**Kick-off: two-axis die lubricant spraying robot**

Contract foundries with 200 to 500 t die casting machines still spray release agent by hand or buy a six-axis robot that they can't maintain. They want a simple two-axis sprayer that their own fitters can look after. It stands on the fixed platen, goes between the open die halves, sprays both and blows them dry.

**Performance**
- Travel: 630 mm along the tie bars at 500 mm/s, and 1,000 mm vertically at 900 mm/s.
- Spray heads up to 15 kg; they must not drop when power fails.
- All moves of one cycle within 8 s, dwell excluded.
- Spray band at least 220 mm wide on each half, each spray point set separately, no dripping when shut.
- Fixed die halves up to 200 mm thick.
- A safe "raised" signal to the casting machine, performance level d.

**Fit**
- Four M20 threads in the platen's top, 260 x 174 mm apart, the front pair 50 mm behind the platen's edge.
- Parked: at most 250 mm ahead of that edge, so the crane reaches between the halves; 1,350 mm behind it; 2,200 mm above the platen. The head must be above the platen's top.
- At most 250 kg, for the customers' hoists.
- Air at 6 bar from a G3/4 hose with a 60° cone; lubricant at 2 to 4 bar from a G3/8 male hose tail. Power electronics and controls stand in a separate floor panel.

**Surroundings**
Water-thinned release agent as mist, metal flash and heat, in shift work.

**Business**
We build 30 a year. Works cost should stay under €24,000 without the floor panel. We are a machine builder with a sheet and machining shop. There is no money for patterns or moulds, and our deburring tumbler takes pieces up to 300 mm; longer edges are done by hand.

**Design reasoning**

**1. Loads at full reach**

I allow 32 kg for the vertical ram, 15 kg for the head, 30 kg for the carriage with its drive and 35 kg for the horizontal beam. These are estimates. With hoses, about 120 kg moves horizontally.

- Lifting at 5 m/s²: 47 kg x 14.8 m/s² = 700 N.
- Travelling at 3 m/s²: 120 kg x 3 m/s² = 360 N.
- The guides stand 328 mm apart. At full reach the ram hangs 782 mm ahead of the front ones: 755 N x 1,110/328 + 343 N x 565/328 = 3.1 kN on the front pair. Lifting ram and head adds 235 N x 1,110/328 = 0.8 kN, which makes 3.9 kN.

**2. The beam withdraws from the die**

A fixed beam with a travelling carriage is simpler to guide, but its nose would always stand about 840 mm ahead of the platen's edge, against 250 allowed. So the whole beam slides through a housing, with the ram on its nose. At home the foremost screw heads are 215 mm ahead of the edge. The price is a tail, which runs in a fixed box.

The ram is one piece, 1,716 mm long. A telescopic ram would be lower, but needs a second set of guides and a second transmission. The 2,200 mm height limit doesn't ask for that.

**3. Slotted aluminium profiles carry the guides**

The beam is an 80 x 120 profile, 1,270 mm long, and the ram an 80 x 40 one. A steel box would need rows of tapped holes; here, tapped bars in the slots take the screws of rails and racks. Only seats 1 mm deep are milled, and their edges align the rails. This serves both mass and cost. The ram's 80 mm side lies along the horizontal travel, where it is accelerated with the head 1 m down.

Both axes use size 20 rails and four ball blocks of 17.8 kN each. Even if one block took the whole 3.9 kN, its rating would be more than four times that.

**4. Rack and pinion on both axes**

Pneumatic cylinders can't sweep and stop anywhere. A toothed belt would be cheap, but a torn belt drops the ram, whatever brake the motor has. Racks of module 2 with 30-tooth pinions keep the ram geared to its brake.

| | Horizontal | Vertical |
|---|---|---|
| Motor | 750 W, 2.39 N m | 1 kW, 3.18 N m |
| Gearbox | 15:1 | 10:1 |
| Rated force (torque x ratio x 0.94 / 30 mm) | 1,123 N | 996 N |
| Needed | 360 N | 700 N |
| Motor speed at full travel speed | 2,390 rpm | 2,865 rpm |

Peak torque at the horizontal pinion is 3 x 33.7 = 101 N m; the gearbox allows 130. The horizontal motor has force to spare, but shares its 80 mm frame, gearbox size and pinion with the other axis. One pinion, key and end washer then serve both axes; motors and gearboxes remain separate spares. Right-angle gearboxes let the motors lie along beam and ram, under flat covers.

The vertical motor has a spring-applied brake of 4 N m. Holding needs 461 N x 0.03 m / 10 = 1.4 N m.

Each gearbox sits on a slotted plate. A set screw moves it to set 0.1 mm of backlash and takes the teeth's separating force.

**5. A welded pedestal under a bolted housing**

A cast housing would need a pattern, which 30 a year don't pay for. The pedestal is welded from plate and a 130 mm square tube with 8 mm walls. Welding warps it, so 2 mm are faced off its top afterwards. On it stand an 11 mm floor plate and a 30 mm guide wall with the side blocks' seats. Shims under the lower blocks suit the profile's real height.

**6. Stops that don't rely on friction**

Polyurethane buffers end every stroke. An unbraked horizontal hit of 19 J, 4 J of it from the motor's rotor, squeezes one by 6.9 mm: 2 x 19 J / 6.9 mm = 5.5 kN. At 340 mm above the platen and 260 mm between screws, that pulls each of two M20 screws with 3.6 kN. The ram's stops stand against plates on its ends, so they can't slip in their slots. The rear horizontal stop is still an exception: eight M8 screws in 9 mm holes clamp its tail box, which needs dowels or a proven grip.

**7. Hoses go straight to the ram**

Leading eight hoses through a beam chain and then a ram chain would bend them in two loops. Instead one chain runs from a tray on the tail box directly to the ram's cap, and the hoses go down a duct behind the ram. A second chain carries the vertical drive's cables, switch leads and guide oil to the carriage.

**8. A head that is milled open and closed with a lid**

Nine nozzles a side, 32 mm apart, span 256 mm. Each side has three galleries: lubricant, spray air and blow air. They are milled from above, 7, 14.5 and 23 mm deep, each deeper than the one outside it, so that its outlets pass beneath. Long cross-drilled galleries would need plugs and deep drilling.

Air and lubricant mix outside the nozzle. A needle in each block meters the lubricant or shuts it off. Pilot air at 6 bar presses a diaphragm on a seat against 4 bar of lubricant. The pilot valves are normally open, so a power cut shuts the head as long as the air supply holds. Plates meet metal on metal, with FKM gaskets squeezed by a fifth in recesses.

**9. Wet surroundings**

Valves, filter and regulators are in a drained cabinet. Servo cables run unbroken to the motors, so it holds no mains terminal. An oiler feeds all eight blocks and both tooth meshes, and a scraper guards the beam's underside. A fail-safe two-channel switch reports "raised" only in the last 6 mm of the rise.

**Bought parts**

Motors, gearboxes, rails, blocks, racks, buffers, chains, valves, regulators, oiler, switches, fittings and fasteners.

**Making**

- Pedestal: plasma, laser and saw, then MAG welding; top faced and slotted in one clamping, then tapped and reamed.
- Housing plates: laser-cut and drilled; guide wall milled from flat bar.
- Beam and ram: sawn, seats milled, ends tapped.
- Carriage plate and the head's main plates: milled 6061, the head's anodised; the carriage's side plates: milled S235, painted.
- Covers and cabinet: 2 mm DC01, laser-cut and folded with a 2 mm inside radius, powder coated.
- Nozzles, needles and tips: turned brass.
- Pinions: turned, hobbed, broached, case hardened, bore ground.
- Gaskets: cut from sheet.
- Pieces longer than the tumbler's 300 mm that hands meet have a 0.3 mm edge break, brushed at the bench, or milled on the carriage's side plates. The guide wall, carriage plate and valve plate don't have it in the model yet.

**Assembly and service**

1. Weld, face and paint the pedestal; build the housing and screw it on.
2. Fit rails and rack to the beam, square the carriage plate on it, then ream and dowel both together.
3. Feed the beam into its blocks and fit the stop plate.
4. Lower the ram by an eye in its cap plate and park it with a pin through carriage and ram.
5. Slide in the drives and set the backlash.
6. Fit tail box, cabinet and valves, then the leak-tested head.
7. Lay in chains, hoses and cables; close the covers.

For service the pin holds the raised ram while its drive is off. The drive cover comes off without disturbing the chain.

**Check**

| Target | Verdict |
|---|---|
| Travel 630 and 1,000 mm | Met; buffers lie 20 and 30 mm beyond each end |
| 500 and 900 mm/s | Met; both motors stay below 3,000 rpm |
| 15 kg head, held without power | Met by calculation, 1.4 of 4 N m; brake to be tested |
| Moves within 8 s | 6.5 s planned: 0.8 + 1.4 + 0.8 + 0.5 + 0.9 + 1.4 + 0.7; to be tested |
| Band 220 mm | Met, 256 mm between outer nozzles |
| Separate setting | Met, one needle a nozzle |
| No dripping | To be tested |
| Halves blown dry | Not shown; blow air is there, drying time to be tested |
| Fixed half 200 mm thick | Met with 98 mm to the nozzle tips, but only the PLC keeps the lowered head away; an independent position switch must be added |
| Raised signal, level d | Switch is rated for it; whole circuit to be validated |
| Platen threads, hose connections | Met: holes 260 x 174 mm apart, front pair 50 mm behind the edge; G3/4 union with 60° seat, G3/8 socket |
| 250 mm ahead, 1,350 behind, 2,200 high | Met: 215, 1,192 and 1,931 mm |
| Head above the platen | Met, by 22 mm |
| 250 kg | 215 kg estimated; to be weighed |
| Mist, flash and heat | To be tested |
| Shift work | Life of guides and drives to be worked out from the cycle rate |
| €24,000 | Not costed; stock profiles, shared drive parts and the absence of patterns serve it |

Weak spots:

- The parked head still overhangs the fixed die half, which hinders lifting that half out. Open: the foundries must be asked.
- Beam and carriage plate are reamed together and must be replaced as a pair.
- The horizontal axis has no brake, so in a power cut the lowered head can coast into a die half. This stays open until a braked motor is fitted or the run-out is shown to be safe.
- The beam's sag and the ram's sway at full reach are still to be calculated before release, and to be measured.
- The gearbox maker must confirm the radial load, 3.37 kN / cos 20° = 3.6 kN at peak, 40 mm from the output face; otherwise the drive's peak torque must come down.

design.py (build123d, millimetres) builds the pieces and their assembly, and ends with product, the parts list, where each made piece names the folder of its shop programs. Its other words: bodies: what moves as one, the first standing still; joins: how the copies of a body hold; joints: a tree, each at 0 in the pose drawn; flexible: thin and springy; stops: copies that meet at the end of a range; loops: pins that close a linkage; couples: gears, screws, belts and cables; cables: drawn only; order: each copy with the way it comes from, and how far; show: about six seconds of the product at work; stands: false if it is held, hung or bolted down; mounted: what a wall, door or bench holds; edge: stands at a table's edge; yearly: how many are made in a year; spec: the ratings, loads, sizes and flows of such a product; drives: what moves each axis; tools: tool points with their payload; unit: two parts of one bought reducer or screw; tolerances: datums, sizes and fits that matter, by piece. Part 1 of 4:

FILE: design.py
"""Two-axis die lubricant sprayer: a beam slides through a housing on a pedestal, and its nose carries an upright ram with the spray head."""

import math
from dataclasses import dataclass
from typing import NamedTuple

from build123d import *


X, Y, Z = Vector(1, 0, 0), Vector(0, 1, 0), Vector(0, 0, 1)
CUT = Mode.SUBTRACT
STANDING = (Align.CENTER, Align.CENTER, Align.MIN)


class Span(NamedTuple):
    """The box that a piece fills in the robot. The piece's own origin is its low corner."""

    x0: float
    x1: float
    y0: float
    y1: float
    z0: float
    z1: float

    @property
    def corner(self):
        return Vector(self.x0, self.y0, self.z0)

    @property
    def middle(self):
        return Vector(self.x0 + self.x1, self.y0 + self.y1, self.z0 + self.z1) / 2


@dataclass
class Bolting:
    """Screws of one size on one body. They enter at spots, against the way out, and meet their thread after `through`."""

    body: str
    standard: str
    d: int
    length: int
    out: Vector
    through: float
    spots: list
    sink: float = 0

    @property
    def piece(self):
        return f"{HEAD_NAMES[self.standard]} M{self.d}x{self.length}"


class Tip(NamedTuple):
    """A screw-in tip from hexagon bar. Its shoulder lies on z = 0; cone lists (diameter, z) from the hexagon's corners to the mouth."""

    thread: tuple
    shank: float
    flats: float
    mouth: float
    cone: list

    @property
    def chamfer(self):
        return [(self.thread[0] - 1, -self.shank), (self.thread[0], 0.5 - self.shank)]


# ---- Standards
CAP, BUTTON, FLUSH = "ISO4762", "ISO7380", "ISO10642"
HEAD_NAMES = {CAP: "Cap screw", BUTTON: "Button screw", FLUSH: "Countersunk screw"}
PITCH = {4: 0.7, 5: 0.8, 6: 1, 8: 1.25, 10: 1.5}
CLEARANCE = {4: 4.5, 5: 5.5, 6: 6.6, 8: 9, 10: 11}
COUNTERBORE = {5: 9.5, 6: 11, 8: 14}
CAP_HEAD = {4: (7, 3), 5: (8.5, 4), 6: (10, 5), 8: (13, 6), 10: (16, 8)}  # diameter, key
BUTTON_HEAD = {5: (9.5, 2.75, 3), 6: (10.5, 3.3, 4), 8: (14, 4.4, 5)}  # diameter, height, key
FLUSH_HEAD = 2.24  # a countersunk head, in thread diameters
G18, G14, G38, G12, G34, G1 = (9.73, 0.907), (13.16, 1.337), (16.66, 1.337), (20.96, 1.814), (26.44, 1.814), (33.25, 2.309)  # ISO 228: diameter, pitch
M4, M5, M6, M8, M10 = PITCH.items()
M5_FINE, M8_FINE, M12_FINE, M32_FINE = (5, 0.5), (8, 1), (12, 1), (32, 1.5)
DOWEL, BIG_DOWEL = (6, 16), (8, 24)  # ISO 2338: diameter, length
DOWEL_SLOT = (8, 9)  # the second dowel of a pair stands in a slot of its own width: length, depth
CLINCH_HOLE = 6.4  # self-clinching nut M5
SHEET = 2  # covers; the inside bend radius is one thickness
DEBURR = 0.3  # edge break, brushed or milled, on pieces that are too large to tumble
SEAM = 0.5  # gap at the corner of a folded box

# ---- Slotted profiles, series 40 with slot 8
GRID = 40
SLOT_MOUTH, SLOT_LIP, SLOT_ROOM, SLOT_SIDE, SLOT_FLOOR, SLOT_DEPTH = 8.2, 4.5, 18, 8.5, 10, 12.5  # behind the mouth
CORE_D, CORNER_D, CORNER_AT, PROFILE_WALL, PROFILE_R = 6.8, 4.2, 6.5, 4, 3  # the cores and the void
BAR_W, BAR_T, BAR_END = 12, 6, 12  # tapped bars in the slots

# ---- Profile rails and ball blocks, size 20
RAIL_W, RAIL_H, RAIL_WAIST, RAIL_PITCH, RAIL_SINK = 20, 17.5, 14.6, 60, 8.5
BLOCK_W, BLOCK_H, BLOCK_GAP, BLOCK_L, BLOCK_STEEL = 44, 30, 4.6, 77.5, 50.5
BLOCK_HOLES = [(a, b) for a in (-18, 18) for b in (-16, 16)]
BLOCK_PORT = 24  # the M6 oil port in one end cap, above the rail's base
SEAT, SEAT_PLAY = 1, 0.05  # blocks, rails and racks lie in milled seats, whose edges are their reference shoulders
SHIM = 1  # under the beam's lower blocks and the ram's far ones; picked from 0.7 to 1.3 to suit the other row

# ---- Rack and pinion
MODULE, TEETH, PRESSURE_ANGLE, BACKLASH = 2, 30, 20, 0.1
PITCH_R, TOOTH_PITCH = MODULE * TEETH / 2, math.pi * MODULE
RACK_W, RACK_BACK, RACK_HOLE_PITCH, RACK_SINK = 24, 8, 82.5, 9.5
RACK_LINE = RACK_W - RACK_BACK - MODULE  # from the screws to the pitch line
PINION_L, PINION_FACE, PINION_HUB, PINION_RECESS = 41, 20, 44, 7
WASHER_D, WASHER_T = 30, 6.5
KEY_W, KEY_L, MOTOR_KEY_L, KEY_IN_SHAFT, KEY_IN_HUB = 6, 32, 20, 3.5, 2.8  # DIN 6885; the pinion's key bears 42 MPa at rated torque and 127 at peak

# ---- Right-angle gearbox, size 90, and servo motor, 80 frame
GEARBOX_W, GEARBOX_L, GEARBOX_SPIGOT, GEARBOX_PCD = 90, 122, 80, 100
SHAFT_D, SHAFT_COLLAR, SHAFT_END = 22, 9, 42
INPUT_BACK, INPUT_FACE = 77, 78  # the motor's axis behind the output face, and its flange from the output axis
MOTOR_W, MOTOR_L, MOTOR_FLANGE, MOTOR_SPIGOT, MOTOR_PCD, MOTOR_SHAFT, MOTOR_SHAFT_L = 80, 110, 8, 70, 90, 19, 35
BRAKE_L, ENCODER_L = 34, 28
MAGNETS, BRAKE_DISC, CODE_DISC = (20, 40, 72), (12, 50, 6), (6, 36, 2)  # on the rotor: start in their case, diameter, length
POWER_PLUG, ENCODER_PLUG, PLUG_L = (62, 90), (52, 14), 20  # out from the axis, along the case
GEARBOX_HOLES = [(a * GEARBOX_PCD / math.sqrt(8), b * GEARBOX_PCD / math.sqrt(8)) for a in (-1, 1) for b in (-1, 1)]
MOTOR_HOLES = [(a * MOTOR_PCD / math.sqrt(8), b * MOTOR_PCD / math.sqrt(8)) for a in (-1, 1) for b in (-1, 1)]
PINION_WINDOW, MESH_SLOT, MESH_SCREW_L = 70, 3, 16  # a set screw M8 sets each mesh and takes the teeth's separating force
CLAMP_WASHER_D, CLAMP_WASHER_T = 23, 4  # DIN 6340, over the drive plates' slots

# ---- Axes
X_STROKE, Z_STROKE = 630, 1000  # the working strokes
X_HOME, X_FIXED_HALF = 15, 280  # the beam stands parked, 15 behind its home; with the ram down the PLC keeps it clear of a die half 200 thick
X_END = X_HOME + X_STROKE
X_OVERRUN, Z_OVERRUN, TRIP = 20, 30, 8  # past each end of a stroke: the buffer, and the limit switch; the drives react and stop in 9 and 16
X_RANGE, Z_RANGE = [X_HOME - X_OVERRUN, X_END + X_OVERRUN], [-Z_STROKE - Z_OVERRUN, Z_OVERRUN]
X_RATIO, Z_RATIO, EFFICIENCY = 15, 10, 0.94
X_TORQUE, Z_TORQUE = 2.39, 3.18  # N m, rated, of the 750 W and the 1 kW motor
X_SPEED, Z_SPEED = 500, 900  # mm/s
BUFFER_D, BUFFER_H, BUFFER_STUD = 30, 30, 9  # unbraked at full speed, X (19 J) squeezes one by 23% with 5.6 kN, and Z (39 J) by 32% with 8 kN
DOG_BUFFER_D, DOG_BUFFER_H = 25, 40  # the rising ram (24 J) squeezes it by 26% with 4.5 kN
SWITCH_L, SWITCH_GAP = 45, 2
FLAG_L, FLAG_W, FLAG_T, FLAG_HOLES = 36, 12, 5, (-11, 11)

# ---- Pedestal
FOOT = Span(-381, -21, -203, 17, 0, 20)
COLUMN, COLUMN_WALL, COLUMN_R = Span(-351, -221, -158, -28, FOOT.z1, 226), 8, 14
GUSSET, GUSSET_NOSE = Span(COLUMN.x1, -120, -98, -88, 84, COLUMN.z1), 6
PEDESTAL_PLATE = Span(-362, 0, -228, 55, COLUMN.z1, 239)
FACING = 2  # milled off its top after welding, so that the floor plate stays flat on it
PLATEN_BOLTS, PLATEN_HOLE = [(FOOT.middle.X + x, FOOT.middle.Y + y) for x in (-130, 130) for y in (-87, 87)], 22  # four M20 cap screws hold it on the platen
JACK_AT, JACK_L = (-149, -63), 35

# ---- Beam
BEAM = Span(-1100, 170, -40, 40, 280, 400)
BEAM_Z = BEAM.middle.Z
NOSE_CAP = Span(BEAM.x1, BEAM.x1 + 4, *BEAM[2:])
STOP_PLATE = Span(BEAM.x0 - 10, BEAM.x0, -95, *BEAM[3:])
X_RAIL_L, X_RAIL_HOLES = 1265, [30 + RAIL_PITCH * k for k in range(21)]
X_RAIL_START, X_RACK_START = BEAM.x1 - 2, 64
X_RACK_TEETH, X_RACK_HOLES = 138, [20 + RACK_HOLE_PITCH * k for k in range(11)]
SIDE_RAIL_Z, UNDER_RAIL_Y, X_FLAG_Y = BEAM_Z + GRID, GRID / 2, -GRID / 2
SIDE_SEAT_Y, UNDER_SEAT_Z = BEAM.y0 + SEAT, BEAM.z0 + SEAT

# ---- Housing
HOUSING_COVER = Span(-352, 0, -230, 57, 237, 405)
FLOOR = Span(-423, -12, HOUSING_COVER.y0 + SHEET, 43, PEDESTAL_PLATE.z1, UNDER_SEAT_Z - BLOCK_H - SHIM)
GUIDE_WALL = Span(FLOOR.x0, FLOOR.x1, -98, SIDE_SEAT_Y - BLOCK_H + SEAT, FLOOR.z1, HOUSING_COVER.z1 - SHEET)
FRONT_PLATE = Span(FLOOR.x1, 0, FLOOR.y0, FLOOR.y1, FLOOR.z0, GUIDE_WALL.z1)
REAR_PLATE = Span(HOUSING_COVER.x0, HOUSING_COVER.x0 + 12, FLOOR.y0, GUIDE_WALL.y0, FLOOR.z1, GUIDE_WALL.z1)
FAR_WALL = Span(FLOOR.x0, 0, FLOOR.y1, HOUSING_COVER.y1 - SHEET, FLOOR.z0, BEAM.z1)
CARRIAGE_ROOM = -30  # the far side of the housing ends here, clear of the carriage
PASS = 2  # gap round the beam in the front plate
EDGE_BREAK = 1.5  # where a plate lies in a cover's bend
X_BLOCKS = (-57, -385)
SCRAPER, SCRAPER_SCREWS = Span(FLOOR.x1 - 4, FLOOR.x1, BEAM.y0, 9, FLOOR.z1 + 10, BEAM.z0 - 0.5), [(-25, 268), (3, 268)]  # behind the front plate; y, z
X_DRIVE = Vector(-100, BEAM.y0 - 52, BEAM_Z - RACK_LINE - PITCH_R)  # middle of the gearbox's output face
X_DRIVE_PLATE = Span(X_DRIVE.X - 72, X_DRIVE.X + 72, X_DRIVE.Y, X_DRIVE.Y + 12, 251, 356)
X_MESH_SCREW = Vector(X_DRIVE.X, X_DRIVE_PLATE.middle.Y, X_DRIVE_PLATE.z0)  # its tip; it stands in the floor plate
X_SWITCHES = (-378, -406)
X_FLAGS = (X_SWITCHES[0] + FLAG_L / 2 - X_HOME + TRIP, X_SWITCHES[1] - FLAG_L / 2 - X_END - TRIP)
FRONT_BUFFER, BUFFER_NOTCH = Vector(STOP_PLATE.x1 + X_RANGE[1] + BUFFER_H, -80, 313), 52  # it stands in a notch of the guide wall's end
CABLE_PORT, CABLE_PORT_D = (-128, 354), 30  # y, z
WALL_DOWELS = [(x, GUIDE_WALL.middle.Y, FLOOR.z1) for x in (-210, -410)]
FLOOR_DOWELS = [(x, -15, FLOOR.z0) for x in (-30, -200)]
WALL_GRIPS = [(-380, 300), (-300, 280), (-300, 335), (-215, 300)]  # x, z of the holes by which the wall is held for milling
X_OIL_BLOCK = Vector(-215, GUIDE_WALL.y0, 386)
SIDE_OIL_HOLES, UNDER_OIL_HOLES = (-124, -318), (-228, -246)  # x at which the tubes to the front and the rear blocks pass the wall
SPOUT_AT, SPOUT_END = Vector(-184, GUIDE_WALL.y0, 316), Vector(X_DRIVE.X - 29, BEAM.y0 - 12, 316)  # it drips on the pinion's teeth, just before they mesh
SPOUT_D, SPOUT_WALL, SPOUT_R, SPOUT_START = 4.76, 0.7, 12, 10  # copper tube 3/16 inch

# ---- Tail box and chain tray
REAR_STOP = STOP_PLATE.x0 - BUFFER_H + X_RANGE[0]
TAIL_END = Span(REAR_STOP - 8, REAR_STOP, GUIDE_WALL.y0, FAR_WALL.y1, FLOOR.z1, GUIDE_WALL.z1)
TAIL_BOX = Span(TAIL_END.x0, HOUSING_COVER.x0 - 1, TAIL_END.y0 - SHEET, TAIL_END.y1 + SHEET, FLOOR.z1, HOUSING_COVER.z1)
TAIL_SCREWS, KEY_HOLE = (-411, -371), 16  # the near ones are reached through holes in the cabinet
TRAY = Span(TAIL_BOX.x0, -489, TAIL_BOX.y0, 30, TAIL_BOX.z1, 447)
TRAY_TONGUE = 60  # the tray's floor runs on under the hose chain's loop

# ---- Cabinet
CABINET, CABINET_LIP = Span(-483, HOUSING_COVER.x0, -387, -105, 183, 531), 22
DOOR = Span(CABINET.x0 - SHEET, CABINET.x0, *CABINET[2:])
HOOD = Span(CABINET.x0, CABINET.x1, CABINET.y1, 30, TAIL_BOX.z1 + 1.5, 502)
HOSE_WINDOW, WINDOW_R = Span(-468, -364, CABINET.y1 - SHEET, CABINET.y1, 408, 494), 8
VALVE_PLATE = Span(CABINET.x1 - SHEET - 6, CABINET.x1 - SHEET, -374, -238, 215, 520)
INLET_X, AIR_Z, LUBE_Z = -380, 435, 496
AIR_INLET_HOLE, LUBE_INLET_HOLE, INLET_FLOAT = 38, 25, 4  # each inlet slides in a grommet, so that the wall takes no strain however far the pipe threads go in
INLET_Y, INLET_STUB, AIR_INLET_L, LUBE_INLET_L = CABINET.y0 + SHEET + INLET_FLOAT, 22, 21, 11
AIR_MANIFOLD, AIR_GALLERY = Span(-400, VALVE_PLATE.x0, -312, -272, 216, 466), 19
LUBE_MANIFOLD = Span(-446, VALVE_PLATE.x0, -295, -265, LUBE_Z - 20, LUBE_Z + 20)
PILOT_VALVES, BLOW_VALVES, SPRAY_VALVES, LUBE_VALVES = (400, 370), (340, 310), (270, 240), (-386, -420)
AIR_VALVES, AIR_SWITCH_Z = BLOW_VALVES + SPRAY_VALVES, 355
REGULATOR_Z, REGULATOR_L, REGULATOR_W, REGULATOR_H, REGULATOR_PORTS = 290, 50, 40, 28, (-16, 16)  # it bridges the wall between the line gallery above and the spray gallery below
VALVE_W, VALVE_L, VALVE_PLUG, VALVE_HOLES = 28, 44, 58, [(-10, 10), (10, -10)]
STRAINER_L, PRESSURE_SWITCH_L = 50, 30
CONDUIT_AT, CONDUIT_D, CONDUIT_R, CONDUIT_BEND = Vector(-418, CABINET.y0, 280), 32, 62, 96
INPUTS_X, OUTPUTS_X = -464, -438  # two sealed junction boxes, on the wall that is farthest from the lubricant line
JUNCTION = Span(-12, 12, CABINET.y1 - SHEET - 20, CABINET.y1 - SHEET, 228, 400)
SOCKETS, LEAD_PLUG_L, TRUNK_GLAND = [JUNCTION.z0 + 23 + 14 * k for k in range(10)], 22, 6
INPUT_SOCKETS, OUTPUT_SOCKETS = (0, 1, 5, 6, 7, 8, 9), range(1, 10)  # the others are capped
EARTH_BAR = Span(-425, -413, CABINET.y0 + SHEET, CABINET.y0 + SHEET + 8, 189, 234)
DRAIN_AT, DRAIN_D = Vector(-445, -360, CABINET.z0), 12  # under the strainer's cap
EARTH_AT, SWITCH_PORT = Vector(-387, -230, CABINET.z1), Vector(-451, CABINET.y1, 212)
CONDUIT_BORE, GROMMET_HOLE = 27, 16
LUG_T, LUG_L, LUG_BARREL = 0.8, 20, 6

# ---- Guide oiler
OILER_LID = Span(CABINET.x1, -262, -358, -223, 484, 490)
OILER_TANK = Span(-347, -266, -352, -235, 390, OILER_LID.z0)
OILER_MOTOR = Span(-349, -262, -365, -318, 487, 522)
OILER_BRACKET = Span(CABINET.x1, CABINET.x1 + 2, -358, -178, OILER_LID.z0, 510)
FILLER_D, TANK_RIM = 43, (3, 14)  # the rim stands out, and is so high
OIL_BLOCK_L, OIL_BLOCK_T, OIL_OUTLETS, OIL_BLOCK_HOLES = 96, 16, [18 * k for k in range(-2, 3)], (-27, 27)  # the two distributors
OIL_FITTING_L = 13
FILLER_AT, FLOAT_AT, OILER_PORT = (-290, -259), (-315, -333), (-166, 490)

# ---- Ram
RAM = Span(40, 120, 72, 112, 114, 1830)
RAM_X, RAM_Y = RAM.middle.X, RAM.middle.Y
RACK_SLOT_X, DOG_SLOT_X = RAM_X + GRID / 2, RAM_X - GRID / 2
RACK_SEAT_Y = RAM.y0 + SEAT
Z_RAIL_L, Z_RAIL_HOLES, Z_RAIL_START = 1710, [15 + RAIL_PITCH * k for k in range(29)], RAM.z0 + 3
Z_RACK_TEETH, Z_RACK_HOLES, Z_RACK_START = 190, [21.5 + RACK_HOLE_PITCH * k for k in range(15)], 417
DUCT_ROOM, DUCT_SHEET, DUCT_MOUTH = 25, 1.5, 270
DUCT = Span(RAM.x0, RAM.x1, RAM.y1, RAM.y1 + DUCT_ROOM + DUCT_SHEET, RAM.z0 + 1, RAM.z1 - 1)
STOP_BRACKET = Span(38, 72, 42, RAM.y0, 1774, RAM.z1)  # its back stands against the cap plate
BRACKET_BACK, BRACKET_FOOT, BRACKET_R = 12, 8, 7
DOG = Span(DOG_SLOT_X - 12, DOG_SLOT_X + 12, 43, RAM.y0, 268, 328)
DOG_SCREWS, DOG_HEEL = (DOG.z0 + 9, DOG.z0 + 30), 7.8  # the heel reaches into the slot and stands on the dog's bar
DOG_BUFFER = Vector(DOG_SLOT_X, 54, DOG.z1)
CAP_BOX = Span(RAM.x0 - SHEET, RAM.x1 + SHEET, -50, 140, RAM.z1, 1931)
CAP_PLATE = Span(RAM.x0, RAM.x1, CAP_BOX.y0 + SHEET, CAP_BOX.y1 - SHEET - 1, RAM.z1, RAM.z1 + 20)
LIFTING_EYE = Vector(RAM_X, RAM_Y - 4, CAP_PLATE.z1)  # M10, over the ram's centre of mass

# ---- Carriage
NEAR_SIDE = Span(RAM.x1 + BLOCK_H - 2 * SEAT, RAM.x1 + BLOCK_H - 2 * SEAT + 20, BEAM.y1, 117, 285, 713)
FAR_SIDE = Span(2 * RAM_X - NEAR_SIDE.x1, 2 * RAM_X - NEAR_SIDE.x0, *NEAR_SIDE[2:])
CARRIAGE = Span(FAR_SIDE.x1, NEAR_SIDE.x0, BEAM.y1, BEAM.y1 + 25, NEAR_SIDE.z0, STOP_BRACKET.z0 + Z_RANGE[0] - BUFFER_H)
GROOVE_Y, RACK_GROOVE, DOG_WAY = 48, (83, 110), (45, 75)
Z_BLOCKS = (345, 650)
Z_DRIVE = Vector(RACK_SLOT_X - RACK_LINE - PITCH_R, RAM.y0 - 52, 500)
Z_DRIVE_PLATE = Span(11, 140, Z_DRIVE.Y, CARRIAGE.y0, 430, 560)
MESH_DOWEL = Vector(118, CARRIAGE.y0, 522)  # it stands in a slot of the drive plate, whose set screw bears on it
Z_MESH_SCREW = MESH_DOWEL + Vector(BIG_DOWEL[0] / 2, -8, 0)  # its tip
RAM_UP, RAM_UP_WINDOW = Vector(DOG_SLOT_X, CARRIAGE.y1, 418), 6  # it is made only in the last 6 of the rise, with the head 16 above the platen
UPPER_LIMIT, LOWER_LIMIT = (Vector(93, RACK_SEAT_Y - RACK_W - SWITCH_GAP, z)  # each loses sight of the rack as its end goes by
                            for z in (Z_RACK_START + TRIP, round(Z_RACK_START + Z_RACK_TEETH * TOOTH_PITCH) - Z_STROKE - TRIP))
Z_SWITCHES, Z_FLAG = [RAM_UP, UPPER_LIMIT, LOWER_LIMIT], RAM_UP.Z + RAM_UP_WINDOW - FLAG_L / 2
PARKING_HOLE, PARKING_D = Vector(77, CARRIAGE.y0, 700), 8.5  # a pin of 8 through carriage and ram holds the raised ram while its drive is off
TOP_BUFFER = Vector(STOP_BRACKET.middle.X, DOG_BUFFER.Y, CARRIAGE.z1)
BEAM_DOWELS = [(RAM_X + a * 52, BEAM.y1, BEAM_Z + b * GRID / 2) for a in (-1, 1) for b in (-1, 1)]  # reamed through both once the carriage is plumb; they take 1.8 kN m
SIDE_DOWELS = [(x, CARRIAGE.middle.Y, z) for x in (CARRIAGE.x0, CARRIAGE.x1) for z in (405, 625)]
Z_OIL_BLOCK, RACK_OIL = Vector(126, CARRIAGE.y0, 655), Vector(87, CARRIAGE.y0, 575)  # the rack's port ends 1 from its teeth
Z_OIL_HOLES = [(RAM_X + 59, 578), (RAM_X - 59, 590)]  # x, z at which the tubes to the lower blocks pass the carriage
DRIVE_COVER, COVER_LIP = Span(FAR_SIDE.x0, NEAR_SIDE.x1 + SHEET, -106, 51, 411, 763), 22
COVER_HOLES, COVER_HOLE_D = [(2, DRIVE_COVER.y0, z) for z in (455, 716)], 4
CHAIN_PANEL = Span(DRIVE_COVER.x0 - SHEET, DRIVE_COVER.x0, *DRIVE_COVER[2:])
BACK_COVER, BACK_BEVEL = Span(CHAIN_PANEL.x0, DRIVE_COVER.x1, 88, 146, NEAR_SIDE.z0, NEAR_SIDE.z1), 27
SIGHT_SLOT = (100, 590, 46, 11)  # y, z, length, width
CHAIN_BRACKET = Span(-59, CHAIN_PANEL.x0, -102, -34, 620, 759)
CABLE_WAY = Span(CHAIN_PANEL.x0, DRIVE_COVER.x0 + SHEET, -94, -38, 706, 751)

# ---- Cable chains
LINK_PITCH, LINK_H, LINK_W, LINK_ROOM, LINK_PLAY = 49, 40, 58, 44, 0.3
PIN_HEAD, PIN_D = 16, 12
LINK_BEND, LINK_CAMBER, LOOP_BEND = 29.9, 0.3, 21.3  # degrees a link: at the least radius of 95, where the crossbars meet, backward (the chains are pre-tensioned), and as the loop lies
END_L, END_BASE, END_HEIGHT, END_HOLES = 52, 3, 20.5, [(44, -14), (44, 14)]
ANCHOR = (-590, TRAY.z0 + SHEET + END_HEIGHT)  # x, z of both chains' fixed pivot
X_CHAIN_END, Z_CHAIN_END = Vector(-80, -67, 737), Vector(4, -7, CAP_PLATE.z1 + END_HEIGHT)  # the moving pivots
X_CHAIN_LINKS, Z_CHAIN_LINKS = 36, 44
X_LANES = {"power": (9, 15, 0), "encoder": (7, 5, 0), "oil": (4, -16, 0), **{k: (4, -7, 7.5 * (1 - k)) for k in range(3)}}  # diameter, across, inward; the last are the switches'
CLAMP_X, CLAMP_L = 22, 8  # the strain relief in each end bracket
SHELF_Z = X_CHAIN_END.Z - END_HEIGHT
STUDS = [(ANCHOR[0] + a, end.Y + b, TRAY.z0) for end in (X_CHAIN_END, Z_CHAIN_END) for a, b in END_HOLES]

# ---- Spray head
GASKET, RECESS, GASKET_ROOM = 1.5, 1.2, 0.75  # the plates meet metal on metal; each gasket lies in a recess that squeezes it by a fifth
CORD, GROOVE_DEPTH = 2, 1.6  # O-rings, squeezed likewise
ADAPTER = Span(RAM.x0, RAM.x1, RAM.y0, 240, RAM.z0 - 20, RAM.z0)
DISTRIBUTOR = Span(RAM.x0, RAM.x1, 120, 257, ADAPTER.z0 - 42, ADAPTER.z0)
LID = Span(RAM_X - 49.5, RAM_X + 49.5, -38, DISTRIBUTOR.y1 - 0.5, DISTRIBUTOR.z0 - 4, DISTRIBUTOR.z0)
MANIFOLD = Span(RAM_X - 50, RAM_X + 50, LID.y0, DISTRIBUTOR.y1, LID.z0 - 26, LID.z0)
LID_RECESS, LID_RECESS_OFF = Span(-17.5, 17.5, -35.5, 243.5, 0, RECESS), 23  # one over the galleries of each side
HEAD_END = Span(RAM_X - 60, RAM_X + 60, MANIFOLD.y1, MANIFOLD.y1 + 6, MANIFOLD.z0, 92)
SIDES = (-1, 1)  # toward the fixed and the moving die half
NOZZLE_PITCH = 32
NOZZLES = [MANIFOLD.y0 + 14 + NOZZLE_PITCH * k for k in range(9)]
LID_ROWS = [LID.y0 + 7, *(y + NOZZLE_PITCH / 2 for y in NOZZLES[:-1])]  # the first holds the gaskets over the galleries' ends
NOZZLE_BLOCK, NOZZLE_CROWN = Span(-RECESS, 26, -13, 13, 0, 34), 12  # x = 0 is the floor of its recess
NOZZLE_RECESS = 11
LIQUID_Z, SPRAY_Z, BLOW_Z, NOZZLE_SCREWS = 21.5, 15, 6.5, [(-9, 10), (9, 10)]  # above the manifold's underside
GALLERIES = {"lubricant": (34.5, 5, 7, LIQUID_Z, 3), "spray": (25, 8, 14.5, SPRAY_Z, 4), "blow": (14, 8, 23, BLOW_Z, 5)}  # off centre, width, depth; outlet height, bore
PORTS = {"blow": (14, 160), "spray": (14, 186), "lubricant": (31, 203), "pilot": (13, 213)}  # in the adapter: off centre, y
FEEDS = [(GALLERIES["blow"][0], PORTS["blow"][1], 8), (GALLERIES["spray"][0], PORTS["spray"][1], 8), (GALLERIES["lubricant"][0], PORTS["pilot"][1], 4)]  # through the lid
DIAPHRAGM_D, VALVE_D, VALVE_DEPTH, VALVE_SEAT, VALVE_LIFT, VALVE_BORE = 24, 18, 5, 8, 1.5, 4.5
RISER, CROSS_HOLE = (PORTS["pilot"][0], 206.5), (205, DISTRIBUTOR.z1 - 14)  # from the port to the valve's ring: off centre, y; y, z
GALLERY_PLUG_L = 6
CHANNEL_END = (34, PORTS["pilot"][1])  # over the lid's lubricant hole
O_RINGS = {  # bore: off centre, y, and the way their face of the distributor looks; the largest lie round the channels
    9: [(*PORTS["lubricant"], Z), (*PORTS["blow"], -Z)],
    14: [(*PORTS["blow"], Z), (*PORTS["spray"], Z)],
    26: [((PORTS["pilot"][0] + CHANNEL_END[0]) / 2, CHANNEL_END[1], -Z), (20, 182, -Z)],
}
HEAD_DOWELS = [(RAM_X, y, ADAPTER.z0) for y in (130, 232)]
CHAMBER_L, STEM_D, STEM_L, STEM_PRESS, STEM_FLANGE, FLANGE_L = 10, 6, 7, 0.03, 7.5, 2  # the liquid nozzle is pressed in from the front, up to its flange
NOZZLE_X, STEM_DEPTH = NOZZLE_BLOCK.x1 - CHAMBER_L, 8  # the air chamber's floor; behind it the stem's bore opens into the room over the needle's seat
NOZZLE_L, NECK_D, TIP_D, ORIFICE, LIQUID_BORE, LIQUID_DEPTH = 16, 4.6, 2.6, 1.2, 3, 14.5
NOZZLE_SEAT = [(STEM_D - 0.6, -STEM_L), (STEM_D + STEM_PRESS, 1 - STEM_L), (STEM_D + STEM_PRESS, 0), (STEM_FLANGE, 0)]  # diameter, z
NOZZLE_POINT = [(STEM_FLANGE, FLANGE_L), (NECK_D, FLANGE_L), (NECK_D, 9.5), (TIP_D, 11.5), (TIP_D, NOZZLE_L)]
NEEDLE_X, NEEDLE_D, NEEDLE_HEAD, NEEDLE_KEY, NEEDLE_TIP, NEEDLE_CONE = 6, 3, 5, 2.5, 1, 4  # its cone, 1:2, shuts the seat in four turns
NEEDLE_SEAT_D, NEEDLE_SEAT_Z, NEEDLE_FEED_Z = 2, 23, 21  # lubricant comes in under the seat, so that a shut needle's thread bears no pressure
NEEDLE_L, NEEDLE_LIFT = NOZZLE_BLOCK.z1 - NEEDLE_SEAT_Z, NEEDLE_CONE * (NEEDLE_SEAT_D - NEEDLE_TIP) / (NEEDLE_D - NEEDLE_TIP)
NEEDLE_THREAD = NEEDLE_HEAD + NEEDLE_LIFT + 1.5  # in the block: the cone seats before the thread runs out
AIR_CAP = Tip(M12_FINE, shank=6, flats=14, mouth=3.2, cone=[(16.2, 3), (13.6, 4), (7, 5.5)])
BLOW_TIP = Tip(M6, shank=8, flats=8, mouth=2.5, cone=[(9.3, 3), (7.6, 3.8), (4.5, 6)])
AIR_CAP_BORE, AIR_CAP_DEPTH, RELIEF_W, RELIEF_DEPTH = 8, 8, 1.6, 0.7

# ---- Hoses and cables
BEND, TUBE_STOP, HOOD_LANE = 3.1, 3, -410  # bend radius in diameters; a tube's end above its fitting's seat; x of the bundle in the hood
BLOW_OUTLETS, SPRAY_OUTLETS, PILOT_OUTLETS = ([(INLET_X, AIR_MANIFOLD.y1 + VALVE_L - 12, z) for z in row] for row in (BLOW_VALVES, SPRAY_VALVES, PILOT_VALVES))
LUBE_OUTLETS = [(x, LUBE_MANIFOLD.y1 + VALVE_L - 12, LUBE_Z) for x in reversed(LUBE_VALVES)]
HOSES = {  # diameter; column and row in the chain; for each die half the valve and the y between which it rises; heights (and bulge) of its loop above the head
    "blow": (12, 6.3, 6.3, BLOW_OUTLETS, ((-196, -183), (-180, -178)), (225, (0, 165))),
    "spray": (12, 6.3, -6.3, SPRAY_OUTLETS, ((-165, -158), (-148, -146)), (248, (0, 195))),
    "lubricant": (8, 16.8, 6.3, LUBE_OUTLETS, ((-170, -140), (-170, -140)), (207, (24, 207), (0, 150))),
    "pilot": (6, 16.8, -6.3, PILOT_OUTLETS, ((-214, -200), (-208, -194)), (220, (26, 220), (0, 150))),
}
POWER_CABLE, ENCODER_CABLE, LEAD, EARTH_WIRE, OIL_TUBE = "#d9701e plastic", "#2f8f4a plastic", "grey plastic", "#9bb52c plastic", "#d8d2b8 plastic"
BUNDLE_R, BUNDLE_Y, BUNDLE_Z = 8.8, -343, 200  # six cables lie in a ring in the conduit; they drop at this y, and run over the cabinet's floor at this z
BUNDLE = {"X power": 0, "outputs": 60, "inputs": 120, "Z power": 180, "Z encoder": 240, "X encoder": 300}  # degrees round the ring

# ---- The spraying cycle: X, Z and seconds. Over the die, down, sweeping the moving half, across to the fixed half, up and home.
CYCLE = [(X_HOME + X_STROKE / 2, 0, 0.8), (X_HOME + X_STROKE / 2, -Z_STROKE, 1.4), (X_END, -Z_STROKE, 0.8), (X_END, -700, 0.5),
         (X_FIXED_HALF, -Z_STROKE, 0.9), (X_FIXED_HALF, 0, 1.4), (X_HOME, 0, 0.7)]
SHOW_STEP = 12

# ---- Where the units lie
X_SIDE_RAIL = Plane((X_RAIL_START, SIDE_SEAT_Y, SIDE_RAIL_Z), -X, -Y)
X_UNDER_RAIL = Plane((X_RAIL_START, UNDER_RAIL_Y, UNDER_SEAT_Z), -X, -Z)
X_RACK = Plane((X_RACK_START, SIDE_SEAT_Y, BEAM_Z), -X, -Y)
X_RAILS = [X_SIDE_RAIL, X_UNDER_RAIL]
Z_RAILS = [Plane((RAM.x1 - SEAT, RAM_Y, Z_RAIL_START), Z, X), Plane((RAM.x0 + SEAT, RAM_Y, Z_RAIL_START), Z, -X)]
Z_RACK = Plane((RACK_SLOT_X, RACK_SEAT_Y, Z_RACK_START), Z, -Y)
X_GEARBOX, Z_GEARBOX = Plane(X_DRIVE, -X, Y), Plane(Z_DRIVE, Z, Y)
X_MOTOR = Plane(X_GEARBOX.from_local_coords((INPUT_FACE, 0, -INPUT_BACK)), -Y, -X)
Z_MOTOR = Plane(Z_GEARBOX.from_local_coords((INPUT_FACE, 0, -INPUT_BACK)), X, Z)
X_SHAFT = Plane(X_DRIVE, Z, Y).location * Rot(Z=math.degrees((X_RACK_START - X_DRIVE.X) % TOOTH_PITCH / PITCH_R))  # a tooth stands in a gap of the rack
Z_SHAFT = Plane(Z_DRIVE, X, Y).location * Rot(Z=math.degrees((Z_DRIVE.Z - Z_RACK_START) % TOOTH_PITCH / PITCH_R))
FLAGS = [*(Plane((x, X_FLAG_Y, BEAM.z0), X, -Z) for x in X_FLAGS), Plane((DOG_SLOT_X, RAM.y0, Z_FLAG), Z, -Y)]
OIL_BLOCKS = [Plane(X_OIL_BLOCK, X, -Y), Plane(Z_OIL_BLOCK, Z, -Y)]
AIR_VALVE_PLACES, PILOT_VALVE_PLACES = ([Plane((INLET_X, AIR_MANIFOLD.y1, z), -X, Y) for z in row] for row in (AIR_VALVES, PILOT_VALVES))
LUBE_VALVE_PLACES = [Plane((x, LUBE_MANIFOLD.y1, LUBE_Z), -Z, Y) for x in LUBE_VALVES]
REGULATOR, REGULATOR_HOLES = Plane((AIR_MANIFOLD.x0, AIR_MANIFOLD.middle.Y, REGULATOR_Z), Z, -X), [(-15, 15), (15, -15)]
NOZZLE_PLACES = [Plane((RAM_X + s * (MANIFOLD.x1 + RECESS - RAM_X), y, MANIFOLD.z0), s * X, Z) for s in SIDES for y in NOZZLES]
FLOOR_MID, WALL_MID = FLOOR.middle.Z, GUIDE_WALL.middle.Y
RAIL_GRIP, RACK_GRIP = RAIL_H + SLOT_LIP - SEAT, RACK_W + SLOT_LIP - SEAT


def on(planes, points):
    return [plane.from_local_coords(p) for plane in planes for p in points]


BOLTS = {
    "jack": Bolting("frame", CAP, 10, JACK_L, Z, JACK_L - FOOT.z1, [(*JACK_AT, JACK_L)]),
    "floor": Bolting("frame", FLUSH, 8, 20, Z, 11, [(x, y, FLOOR.z1) for x, y in ((-30, -33), (-205, -50), (-130, 25), (-305, 25), (-205, -216), (-320, -216))]),
    "wall": Bolting("frame", FLUSH, 8, 25, -Z, 11, [(x, WALL_MID, FLOOR.z0) for x in (-190, -265, -330, -391)]),
    "wall nose": Bolting("frame", FLUSH, 5, 20, -Z, 11, [(x, GUIDE_WALL.y1 - 5.5, FLOOR.z0) for x in (-26, -146)]),
    "under blocks": Bolting("frame", CAP, 5, 12, -Z, 11 + SHIM, [(x + a, UNDER_RAIL_Y + b, FLOOR.z0) for x in X_BLOCKS for a, b in BLOCK_HOLES], 5),
    "side blocks": Bolting("frame", CAP, 5, 25, -Y, 29, [(x + a, GUIDE_WALL.y0, SIDE_RAIL_Z + b) for x in X_BLOCKS for a, b in BLOCK_HOLES], 9),
    "front to floor": Bolting("frame", CAP, 5, 20, X, 12, [(0, y, FLOOR_MID) for y in (-197, -104, -64, 18)]),
    "front to wall": Bolting("frame", CAP, 5, 20, X, 12, [(0, -76, 378), (0, -90, 331)]),
    "scraper": Bolting("frame", CAP, 5, 16, X, 12, [(0, y, z) for y, z in SCRAPER_SCREWS]),
    "rear to floor": Bolting("frame", FLUSH, 5, 20, -Z, 11, [(REAR_PLATE.middle.X, y, FLOOR.z0) for y in (-195, -130)]),
    "rear to wall": Bolting("frame", CAP, 6, 30, Y, 30, [(REAR_PLATE.middle.X, GUIDE_WALL.y1, z) for z in (285, 325)], 10),
    "far wall": Bolting("frame", CAP, 5, 20, Y, 12, [(x, FAR_WALL.y1, FLOOR_MID) for x in (-55, -150, -245, -310, -390)]),
    "cover side": Bolting("frame", CAP, 5, 10, -Y, SHEET, [(x, HOUSING_COVER.y0, z) for x, z in ((FRONT_PLATE.middle.X, 322), (-180, FLOOR_MID), (REAR_PLATE.middle.X, 326))]),
    "cover top": Bolting("frame", CAP, 5, 10, Z, SHEET, [(-322, -77, HOUSING_COVER.z1)]),
    "cover far": Bolting("frame", CAP, 5, 10, Y, SHEET, [(x, HOUSING_COVER.y1, 385) for x in (-60, -310)]),
    "tail near": Bolting("frame", BUTTON, 8, 12, -Y, SHEET, [(x, TAIL_BOX.y0, z) for x in TAIL_SCREWS for z in (274, 350)]),
    "tail far": Bolting("frame", BUTTON, 8, 12, Y, SHEET, [(x, TAIL_BOX.y1, z) for x in TAIL_SCREWS for z in (288, 384)]),
    "X drive": Bolting("frame", CAP, 8, 25, -Y, 12 + CLAMP_WASHER_T,
                       [(X_DRIVE.X + x, X_DRIVE.Y - CLAMP_WASHER_T, z) for x, z in ((58, 268), (58, 306), (58, 344), (-58, 344))]),
    "X gearbox": Bolting("frame", CAP, 6, 16, Y, 12, on([X_GEARBOX], [(a, b, 12) for a, b in GEARBOX_HOLES]), 6.5),
    "X motor": Bolting("frame", CAP, 6, 20, -X, MOTOR_FLANGE, on([X_MOTOR], [(a, b, MOTOR_FLANGE) for a, b in MOTOR_HOLES])),
    "X oil": Bolting("frame", CAP, 5, 25, -Y, OIL_BLOCK_T, on(OIL_BLOCKS[:1], [(a, 0, OIL_BLOCK_T) for a in OIL_BLOCK_HOLES])),
    "cabinet": Bolting("frame", BUTTON, 6, 12, -X, SHEET, [(CABINET.x1 - SHEET, y, z) for y in (-212, -160) for z in (280, 385)]),
    "valve plate": Bolting("frame", BUTTON, 5, 8, X, SHEET, [(CABINET.x1, y, z) for y, z in ((-335, 302), (-248, 302), (-364, 465))]),
    "air manifold": Bolting("frame", CAP, 5, 45, -X, 40, [(AIR_MANIFOLD.x0, AIR_MANIFOLD.y0 + 5.5, z) for z in (250, 320, 390)]),
    "lube manifold": Bolting("frame", FLUSH, 5, 14, X, 6, [(VALVE_PLATE.x1, LUBE_MANIFOLD.middle.Y + 2, LUBE_Z + k) for k in (-14, 14)]),
    "air valves": Bolting("frame", CAP, 4, 35, Y, VALVE_W, on(AIR_VALVE_PLACES + PILOT_VALVE_PLACES, [(a, b, VALVE_W) for a, b in VALVE_HOLES])),
    "lube valves": Bolting("frame", CAP, 4, 35, Y, VALVE_W, on(LUBE_VALVE_PLACES, [(a, b, VALVE_W) for a, b in VALVE_HOLES])),
    "regulator": Bolting("frame", CAP, 4, 35, -X, REGULATOR_H, on([REGULATOR], [(a, b, REGULATOR_H) for a, b in REGULATOR_HOLES])),
    "junction boxes": Bolting("frame", CAP, 5, 25, -Y, 20, [(x, JUNCTION.y0, z) for x in (INPUTS_X, OUTPUTS_X) for z in (JUNCTION.z0 + 9, JUNCTION.z1 - 9)]),
    "earth bar": Bolting("frame", BUTTON, 5, 8, -Y, SHEET, [(EARTH_BAR.middle.X, CABINET.y0, z) for z in (197, 226)]),
    "earth": Bolting("frame", CAP, 5, 10, Z, SHEET, [EARTH_AT]),
    "door": Bolting("frame", BUTTON, 5, 8, -X, SHEET, [(DOOR.x0, y, z) for y in (CABINET.y0 + 13, CABINET.y1 - 13) for z in (210, 357, 504)]),
    "oiler to plate": Bolting("frame", CAP, 5, 10, X, 2 + SHEET, [(OILER_BRACKET.x1, -300, OILER_BRACKET.z1 - 7)]),
    "oiler": Bolting("frame", CAP, 5, 8, X, 2, [(OILER_BRACKET.x1, y, OILER_BRACKET.z1 - 7) for y in (-214, -189)]),
    "X rails": Bolting("beam", CAP, 5, 20, -Y, RAIL_GRIP, on([X_SIDE_RAIL], [(a, 0, RAIL_H) for a in X_RAIL_HOLES]), RAIL_SINK),
    "X under rail": Bolting("beam", CAP, 5, 20, -Z, RAIL_GRIP, on([X_UNDER_RAIL], [(a, 0, RAIL_H) for a in X_RAIL_HOLES]), RAIL_SINK),
    "X rack": Bolting("beam", CAP, 6, 25, -Y, RACK_GRIP, on([X_RACK], [(a, 0, RACK_W) for a in X_RACK_HOLES]), RACK_SINK),
    "X flags": Bolting("beam", FLUSH, 4, 16, -Z, FLAG_T, on(FLAGS[:2], [(a, 0, FLAG_T) for a in FLAG_HOLES])),
    "nose cap": Bolting("beam", CAP, 5, 16, X, 4, [(NOSE_CAP.x1, a * (BEAM.y1 - CORNER_AT), BEAM_Z + b * (BEAM.z1 - BEAM_Z - CORNER_AT)) for a in SIDES for b in SIDES]),
    "stop plate": Bolting("beam", CAP, 8, 30, -X, 10, [(STOP_PLATE.x0, a * GRID / 2, BEAM_Z + b * GRID) for a in SIDES for b in SIDES]),
    "carriage": Bolting("beam", CAP, 8, 25, Y, 25, [(x, CARRIAGE.y1, BEAM_Z + k * GRID) for x in (36, 122) for k in (-1, 0, 1)], 11),
    "near side": Bolting("beam", CAP, 6, 25, X, 20, [(NEAR_SIDE.x1, CARRIAGE.middle.Y + 2, z) for z in (302, 335, 662, 695)], 6.5),
    "far side": Bolting("beam", CAP, 6, 25, -X, 20, [(FAR_SIDE.x0, CARRIAGE.middle.Y + 2, z) for z in (302, 335, 662, 695)], 6.5),
    "near blocks": Bolting("beam", CAP, 5, 16, X, 19, [(NEAR_SIDE.x1, RAM_Y + b, z + a) for z in Z_BLOCKS for a, b in BLOCK_HOLES], 8),
    "far blocks": Bolting("beam", CAP, 5, 16, -X, 19, [(FAR_SIDE.x0, RAM_Y + b, z + a) for z in Z_BLOCKS for a, b in BLOCK_HOLES], 8),
    "Z drive": Bolting("beam", CAP, 8, 40, -Y, 20 + CLAMP_WASHER_T, [(x, Z_DRIVE.Y - CLAMP_WASHER_T, z) for x, z in ((26, 443), (124, 443), (124, 496), (124, 548))]),
    "Z gearbox": Bolting("beam", CAP, 6, 25, Y, 20, on([Z_GEARBOX], [(a, b, 20) for a, b in GEARBOX_HOLES]), 6.5),
    "Z motor": Bolting("beam", CAP, 6, 20, Z, MOTOR_FLANGE, on([Z_MOTOR], [(a, b, MOTOR_FLANGE) for a, b in MOTOR_HOLES])),
    "Z oil": Bolting("beam", CAP, 5, 25, -Y, OIL_BLOCK_T, on(OIL_BLOCKS[1:], [(a, 0, OIL_BLOCK_T) for a in OIL_BLOCK_HOLES])),
    "drive cover": Bolting("beam", CAP, 5, 10, X, SHEET, [(DRIVE_COVER.x1, 45, z) for z in (536, 677)]),
    "chain panel": Bolting("beam", CAP, 5, 10, -X, SHEET, [(CHAIN_PANEL.x0, 45, z) for z in (536, 677)]),
    "drive cover lip": Bolting("beam", BUTTON, 5, 8, -X, SHEET, [(CHAIN_PANEL.x0, DRIVE_COVER.y0 + 13, z) for z in (450, 600)]),
    "back cover near": Bolting("beam", BUTTON, 5, 8, X, SHEET, [(BACK_COVER.x1, 100, z) for z in (317, 486, 678)]),
    "back cover far": Bolting("beam", BUTTON, 5, 8, -X, SHEET, [(BACK_COVER.x0, 100, z) for z in (317, 486, 678)]),
    "X chain": Bolting("beam", BUTTON, 5, 8, Z, END_BASE, [X_CHAIN_END + Vector(a, b, END_BASE - END_HEIGHT) for a, b in END_HOLES]),
    "Z near rail": Bolting("ram", CAP, 5, 20, X, RAIL_GRIP, on(Z_RAILS[:1], [(a, 0, RAIL_H) for a in Z_RAIL_HOLES]), RAIL_SINK),
    "Z far rail": Bolting("ram", CAP, 5, 20, -X, RAIL_GRIP, on(Z_RAILS[1:], [(a, 0, RAIL_H) for a in Z_RAIL_HOLES]), RAIL_SINK),
    "Z rack": Bolting("ram", CAP, 6, 25, -Y, RACK_GRIP, on([Z_RACK], [(a, 0, RACK_W) for a in Z_RACK_HOLES]), RACK_SINK),
    "Z flag": Bolting("ram", FLUSH, 4, 16, -Y, FLAG_T, on(FLAGS[2:], [(a, 0, FLAG_T) for a in FLAG_HOLES])),
    "dog": Bolting("ram", CAP, 6, 25, -Y, DOG.y1 - DOG.y0, [(DOG_SLOT_X, DOG.y0, z) for z in DOG_SCREWS], 15),
    "stop bracket": Bolting("ram", CAP, 6, 20, -Y, BRACKET_BACK, [(DOG_SLOT_X, RAM.y0 - BRACKET_BACK, STOP_BRACKET.z0 + z) for z in (22, 44)], 2.5),
    "duct": Bolting("ram", BUTTON, 5, 35, Y, DUCT.y1 - DUCT.y0, [(x, DUCT.y1, z) for x in (DOG_SLOT_X, RACK_SLOT_X) for z in (420, 1020, 1620)]),
    "cap plate": Bolting("ram", CAP, 8, 30, Z, 20, [(x, RAM_Y, CAP_PLATE.z1) for x in (DOG_SLOT_X, RACK_SLOT_X)], 9),
    "cap front": Bolting("ram", CAP, 5, 10, -Y, SHEET, [(RAM_X, CAP_BOX.y0, CAP_PLATE.middle.Z)]),
    "cap wall": Bolting("ram", CAP, 5, 10, -X, SHEET, [(CAP_BOX.x0, y, CAP_PLATE.middle.Z) for y in (38, 75)]),
    "cap lid": Bolting("ram", CAP, 5, 10, X, SHEET, [(CAP_BOX.x1, y, CAP_PLATE.middle.Z) for y in (-9, 110)]),
    "Z chain": Bolting("ram", BUTTON, 5, 12, Z, END_BASE, [Z_CHAIN_END + Vector(a, b, END_BASE - END_HEIGHT) for a, b in END_HOLES]),
    "adapter": Bolting("ram", CAP, 8, 30, -Z, 20, [(x, RAM_Y, ADAPTER.z0) for x in (DOG_SLOT_X, RACK_SLOT_X)], 9),
    "head": Bolting("ram", CAP, 8, 35, Z, 20, [(RAM_X + s * 31, y, ADAPTER.z1) for s in SIDES for y in (173, 230)]),
    "manifold": Bolting("ram", CAP, 6, 35, -Z, DISTRIBUTOR.z0 - MANIFOLD.z0, [(RAM_X, y, MANIFOLD.z0) for y in (140, 198, 245)], 7),
    "lid": Bolting("ram", FLUSH, 4, 12, Z, 4, [(RAM_X + x, y, LID.z1) for y in LID_ROWS for x in (-44, 0, 44) if x or y < DISTRIBUTOR.y0]),
    "near nozzles": Bolting("ram", CAP, 4, 35, X, NOZZLE_BLOCK.x1 + RECESS, on(NOZZLE_PLACES[9:], [(NOZZLE_BLOCK.x1, y, z) for y, z in NOZZLE_SCREWS])),
    "far nozzles": Bolting("ram", CAP, 4, 35, -X, NOZZLE_BLOCK.x1 + RECESS, on(NOZZLE_PLACES[:9], [(NOZZLE_BLOCK.x1, y, z) for y, z in NOZZLE_SCREWS])),
    "head end": Bolting("ram", CAP, 6, 16, Y, 6, [(RAM_X + s * 25, HEAD_END.y1, MANIFOLD.z0 + 8) for s in SIDES]),
    "X pinion": Bolting("X pinion", FLUSH, 8, 20, Y, WASHER_T + 1, on([X_GEARBOX], [(0, 0, SHAFT_COLLAR + PINION_L - PINION_RECESS + WASHER_T)])),

    "Z pinion": Bolting("Z pinion", FLUSH, 8, 20, Y, WASHER_T + 1, on([Z_GEARBOX], [(0, 0, SHAFT_COLLAR + PINION_L - PINION_RECESS + WASHER_T)])),
}
SLOT_NUTS = {4: ["X flags", "Z flag"], 5: ["duct"], 6: ["stop bracket"], 8: ["carriage"]}
CLINCH_NUTS = {"Cabinet": ["door", "oiler", "junction boxes"], "Chain bracket": ["X chain"], "Drive cover": ["drive cover lip"]}


# ======== Features


def datum(span):
    """Lets a piece's features take the robot's sizes, with the piece's origin at its own corner."""
    return Locations(-span.corner)


def toward(at, way, side=None):
    return Plane(origin=Vector(at), x_dir=side, z_dir=way).location


def block(*sizes, r=0, along=Axis.Z, mode=Mode.ADD):
    """A box between x0, x1, y0, y1, z0, z1, with its edges along an axis rounded."""
    s = Span(*sizes)
    box = Solid.make_box(s.x1 - s.x0, s.y1 - s.y0, s.z1 - s.z0, Plane(s.corner))
    add(box.fillet(r, box.edges().filter_by(along)) if r else box, mode=mode)


def rods(spots, way, d, length, mode=Mode.ADD):
    with Locations(*(toward(p, way) for p in spots)):
        Cylinder(d / 2, length, align=STANDING, mode=mode)


def holes(spots, way, d, depth):
    rods(spots, way, d, depth, CUT)


def lead_in(spots, way, d, size):
    with Locations(*(toward(p, way) for p in spots)):
        Cone(d / 2 + size, d / 2, size, align=STANDING, mode=CUT)


def slots(spots, way, along, length, width, depth, mode=CUT):
    with BuildSketch(*(Plane(Vector(p), along, way) for p in spots)) as outline:
        SlotOverall(length, width)
    add(extrude(outline.sketch, depth, dir=way, mode=Mode.PRIVATE), mode=mode)


def hexagon(at, way, flats, length, mode=Mode.ADD):
    with BuildSketch(Plane(Vector(at), z_dir=way)) as outline:
        RegularPolygon(flats / 2, 6, major_radius=False)
    add(extrude(outline.sketch, length, dir=way, mode=Mode.PRIVATE), mode=mode)


def prism(corners, way, length, r=0, rounded=None, mode=Mode.ADD):
    """A polygon in space, extruded; r rounds the corners listed in rounded, or all."""
    face = Face(Wire.make_polygon(corners))
    if r:
        chosen = [Vector(corners[k]) for k in rounded or range(len(corners))]
        face = face.fillet_2d(r, [v for v in face.vertices() if any((Vector(v) - p).length < 0.01 for p in chosen)])
    add(extrude(face, length, dir=way, mode=Mode.PRIVATE), mode=mode)


def turned(*profile, mode=Mode.ADD):
    """A body of revolution about z, from (diameter, z) corners."""
    add(revolve(Face(Wire.make_polygon([(d / 2, 0, z) for d, z in profile])), Axis.Z, mode=Mode.PRIVATE), mode=mode)


def clear(*names):
    """Clearance holes, with their counterbores or countersinks."""
    for b in map(BOLTS.get, names):
        holes(b.spots, -b.out, CLEARANCE[b.d], b.through)
        if b.sink:
            holes(b.spots, -b.out, COUNTERBORE[b.d], b.sink)
        if b.standard == FLUSH:
            lead_in(b.spots, -b.out, CLEARANCE[b.d], (FLUSH_HEAD * b.d - CLEARANCE[b.d]) / 2)


def core(thread):
    """The tap drill of a thread."""
    d = thread[0] - thread[1]
    return round(d, 1) if d < 13 else math.floor(2 * d) / 2


def tapped(spots, way, thread, depth, drilled=None):
    holes(spots, way, thread[0], depth)
    holes(spots, way, core(thread), drilled or depth + math.ceil(2 * thread[1]))


def tap(*names, through=None):
    """Tapped holes: blind, 1.5 pitches past the screw's tip, or through a plate of that thickness."""
    for b in map(BOLTS.get, names):
        mouths = [Vector(p) - b.out * b.through for p in b.spots]
        if through:
            holes(mouths, -b.out, b.d, through)
        else:
            tapped(mouths, -b.out, (b.d, PITCH[b.d]), math.ceil(b.length + b.sink - b.through + 1.5 * PITCH[b.d]))


def clinch_seats(*sheets):
    """Each nut's seat, and the way its body points."""
    return [(Vector(p) - b.out * (b.through + SHEET), -b.out) for sheet in sheets for b in map(BOLTS.get, CLINCH_NUTS[sheet]) for p in b.spots]


def clinch_holes(sheet):
    for seat, way in clinch_seats(sheet):
        holes([seat], -way, CLINCH_HOLE, SHEET)


def dowel_holes(spots, way, dowel=DOWEL):
    d, length = dowel
    holes([Vector(p) - way * length / 2 for p in spots], way, d, length + 1)


def hole_and_slot(two, way):
    """Seats for a pair of dowels. The slot points at the hole, and takes up the scatter of their distance."""
    (first, second), (length, depth) = map(Vector, two), DOWEL_SLOT
    dowel_holes([first], way)
    slots([second], way, second - first, length, DOWEL[0], depth)


def deburr(size, t=SHEET, bore=0):
    """Breaks both edges of a blank's outline, except in the reliefs of a box's corners, and of its holes and slots of that bore. A size of 0 leaves them as cut."""
    is_cut = lambda face: 2 * face.area / sum(e.length for e in face.edges()) < t  # no wider than the blank is thick
    rims = {e for face in faces() if not is_cut(face) for e in face.outer_wire().edges()}
    mouths = [e for e in edges().filter_by(GeomType.CIRCLE) if abs(2 * e.radius - bore) < 0.01]
    if size:
        chamfer(mouths + [e for face in faces() if is_cut(face) and face.area > (2 * SHEET) ** 2 for e in face.edges() if e in rims], size)


def folded(span, t, walls, bends):
    """Sheet walls on the faces of a box, joined by square bends. walls: {"+Z": sizes in which it differs from the box}."""
    index = lambda side: 2 * "XYZ".index(side[1]) + (side[0] == "+")
    inward = lambda side, by: span[index(side)] - by * (1 if side[0] == "+" else -1)
    flats, solids = {}, []
    for side, own in walls.items():
        sizes = list(span)
        sizes[index(side) ^ 1] = inward(side, t)
        for other in walls:
            if other[1] != side[1]:
                sizes[index(other)] = inward(other, 2 * t if {side, other} in map(set, bends) else t + SEAM)
        flats[side] = s = Span(*sizes)._replace(**own)
        solids.append(Solid.make_box(s.x1 - s.x0, s.y1 - s.y0, s.z1 - s.z0, Plane(s.corner)))
    for a, b in bends:
        k = 3 - index(a) // 2 - index(b) // 2
        start, end = max(flats[a][2 * k], flats[b][2 * k]), min(flats[a][2 * k + 1], flats[b][2 * k + 1])
        out_a, out_b = ((X, Y, Z)[index(s) // 2] * (1 if s[0] == "+" else -1) for s in (a, b))
        axis, centre = out_a.cross(out_b), [0, 0, 0]
        centre[index(a) // 2], centre[index(b) // 2], centre[k] = inward(a, 2 * t), inward(b, 2 * t), start if sum(axis) > 0 else end
        plane = Plane(tuple(centre), out_a, axis)
        solids.append(Solid.make_cylinder(2 * t, end - start, plane, 90) - Solid.make_cylinder(t, end - start, plane))
    add(solids)


# ======== Pedestal


def make_foot_plate(edge=DEBURR):
    with BuildPart() as foot, datum(FOOT):
        block(*FOOT, r=6)
        holes([(x, y, FOOT.z1) for x, y in PLATEN_BOLTS], -Z, PLATEN_HOLE, FOOT.z1)
        tap("jack", through=FOOT.z1)
        deburr(edge, FOOT.z1, PLATEN_HOLE)
    return foot.part


def make_column():
    with BuildPart() as column, datum(COLUMN):
        block(*COLUMN, r=COLUMN_R)
        w = COLUMN_WALL
        block(COLUMN.x0 + w, COLUMN.x1 - w, COLUMN.y0 + w, COLUMN.y1 - w, COLUMN.z0, COLUMN.z1, r=COLUMN_R - w, mode=CUT)
    return column.part


def make_gusset():
    g, n = GUSSET, GUSSET_NOSE
    with BuildPart() as gusset, datum(g):  # the inner corner is sniped to clear the column's weld
        prism([(x, g.y0, z) for x, z in ((g.x0, g.z0), (g.x0 + n, g.z0), (g.x1, g.z1 - n), (g.x1, g.z1), (g.x0 + 2 * n, g.z1), (g.x0, g.z1 - 2 * n))], Y, g.y1 - g.y0)
    return gusset.part


def make_pedestal_plate(edge=DEBURR):
    p = PEDESTAL_PLATE
    with BuildPart() as plate, datum(p):
        block(*p)
        block(p.x0, CABINET.x1, p.y0, CABINET.y1 + 2, p.z0, p.z1, mode=CUT)  # room for the cabinet
        tap("floor", through=p.z1 - p.z0)
        hole_and_slot(FLOOR_DOWELS, -Z)
        holes([*BOLTS["under blocks"].spots[:4], (X_MESH_SCREW.X, X_MESH_SCREW.Y, p.z1)], -Z, KEY_HOLE, p.z1 - p.z0)  # these screws are reached from below
        holes([(COLUMN.middle.X, COLUMN.middle.Y, p.z1)], -Z, KEY_HOLE, p.z1 - p.z0)  # vents the column
        deburr(edge, p.z1 - p.z0, KEY_HOLE)
    return plate.part


# ======== Housing


def break_edge(s):
    """Chamfers the near top edge, to clear the bend of the cover."""
    prism([(s.x0, s.y0, s.z1), (s.x0, s.y0 + EDGE_BREAK, s.z1), (s.x0, s.y0, s.z1 - EDGE_BREAK)], X, s.x1 - s.x0, mode=CUT)


def make_floor_plate(edge=DEBURR):
    f = FLOOR
    with BuildPart() as floor, datum(f):
        corners = ((f.x1, f.y0), (f.x1, f.y1), (f.x0, f.y1), (f.x0, GUIDE_WALL.y0), (REAR_PLATE.x0, GUIDE_WALL.y0), (REAR_PLATE.x0, f.y0))
        prism([(x, y, f.z0) for x, y in corners], Z, f.z1 - f.z0)
        deburr(edge, f.z1 - f.z0)
        clear("floor", "wall", "wall nose", "under blocks", "rear to floor")
        tap("front to floor", "far wall", "cover side")
        dowel_holes(FLOOR_DOWELS, -Z)
        dowel_holes(WALL_DOWELS, Z)
        holes([(x, X_FLAG_Y, f.z0) for x in X_SWITCHES], Z, M12_FINE[0], f.z1 - f.z0)
        holes([(X_MESH_SCREW.X, X_MESH_SCREW.Y, f.z0)], Z, M8[0], f.z1 - f.z0)
    return floor.part
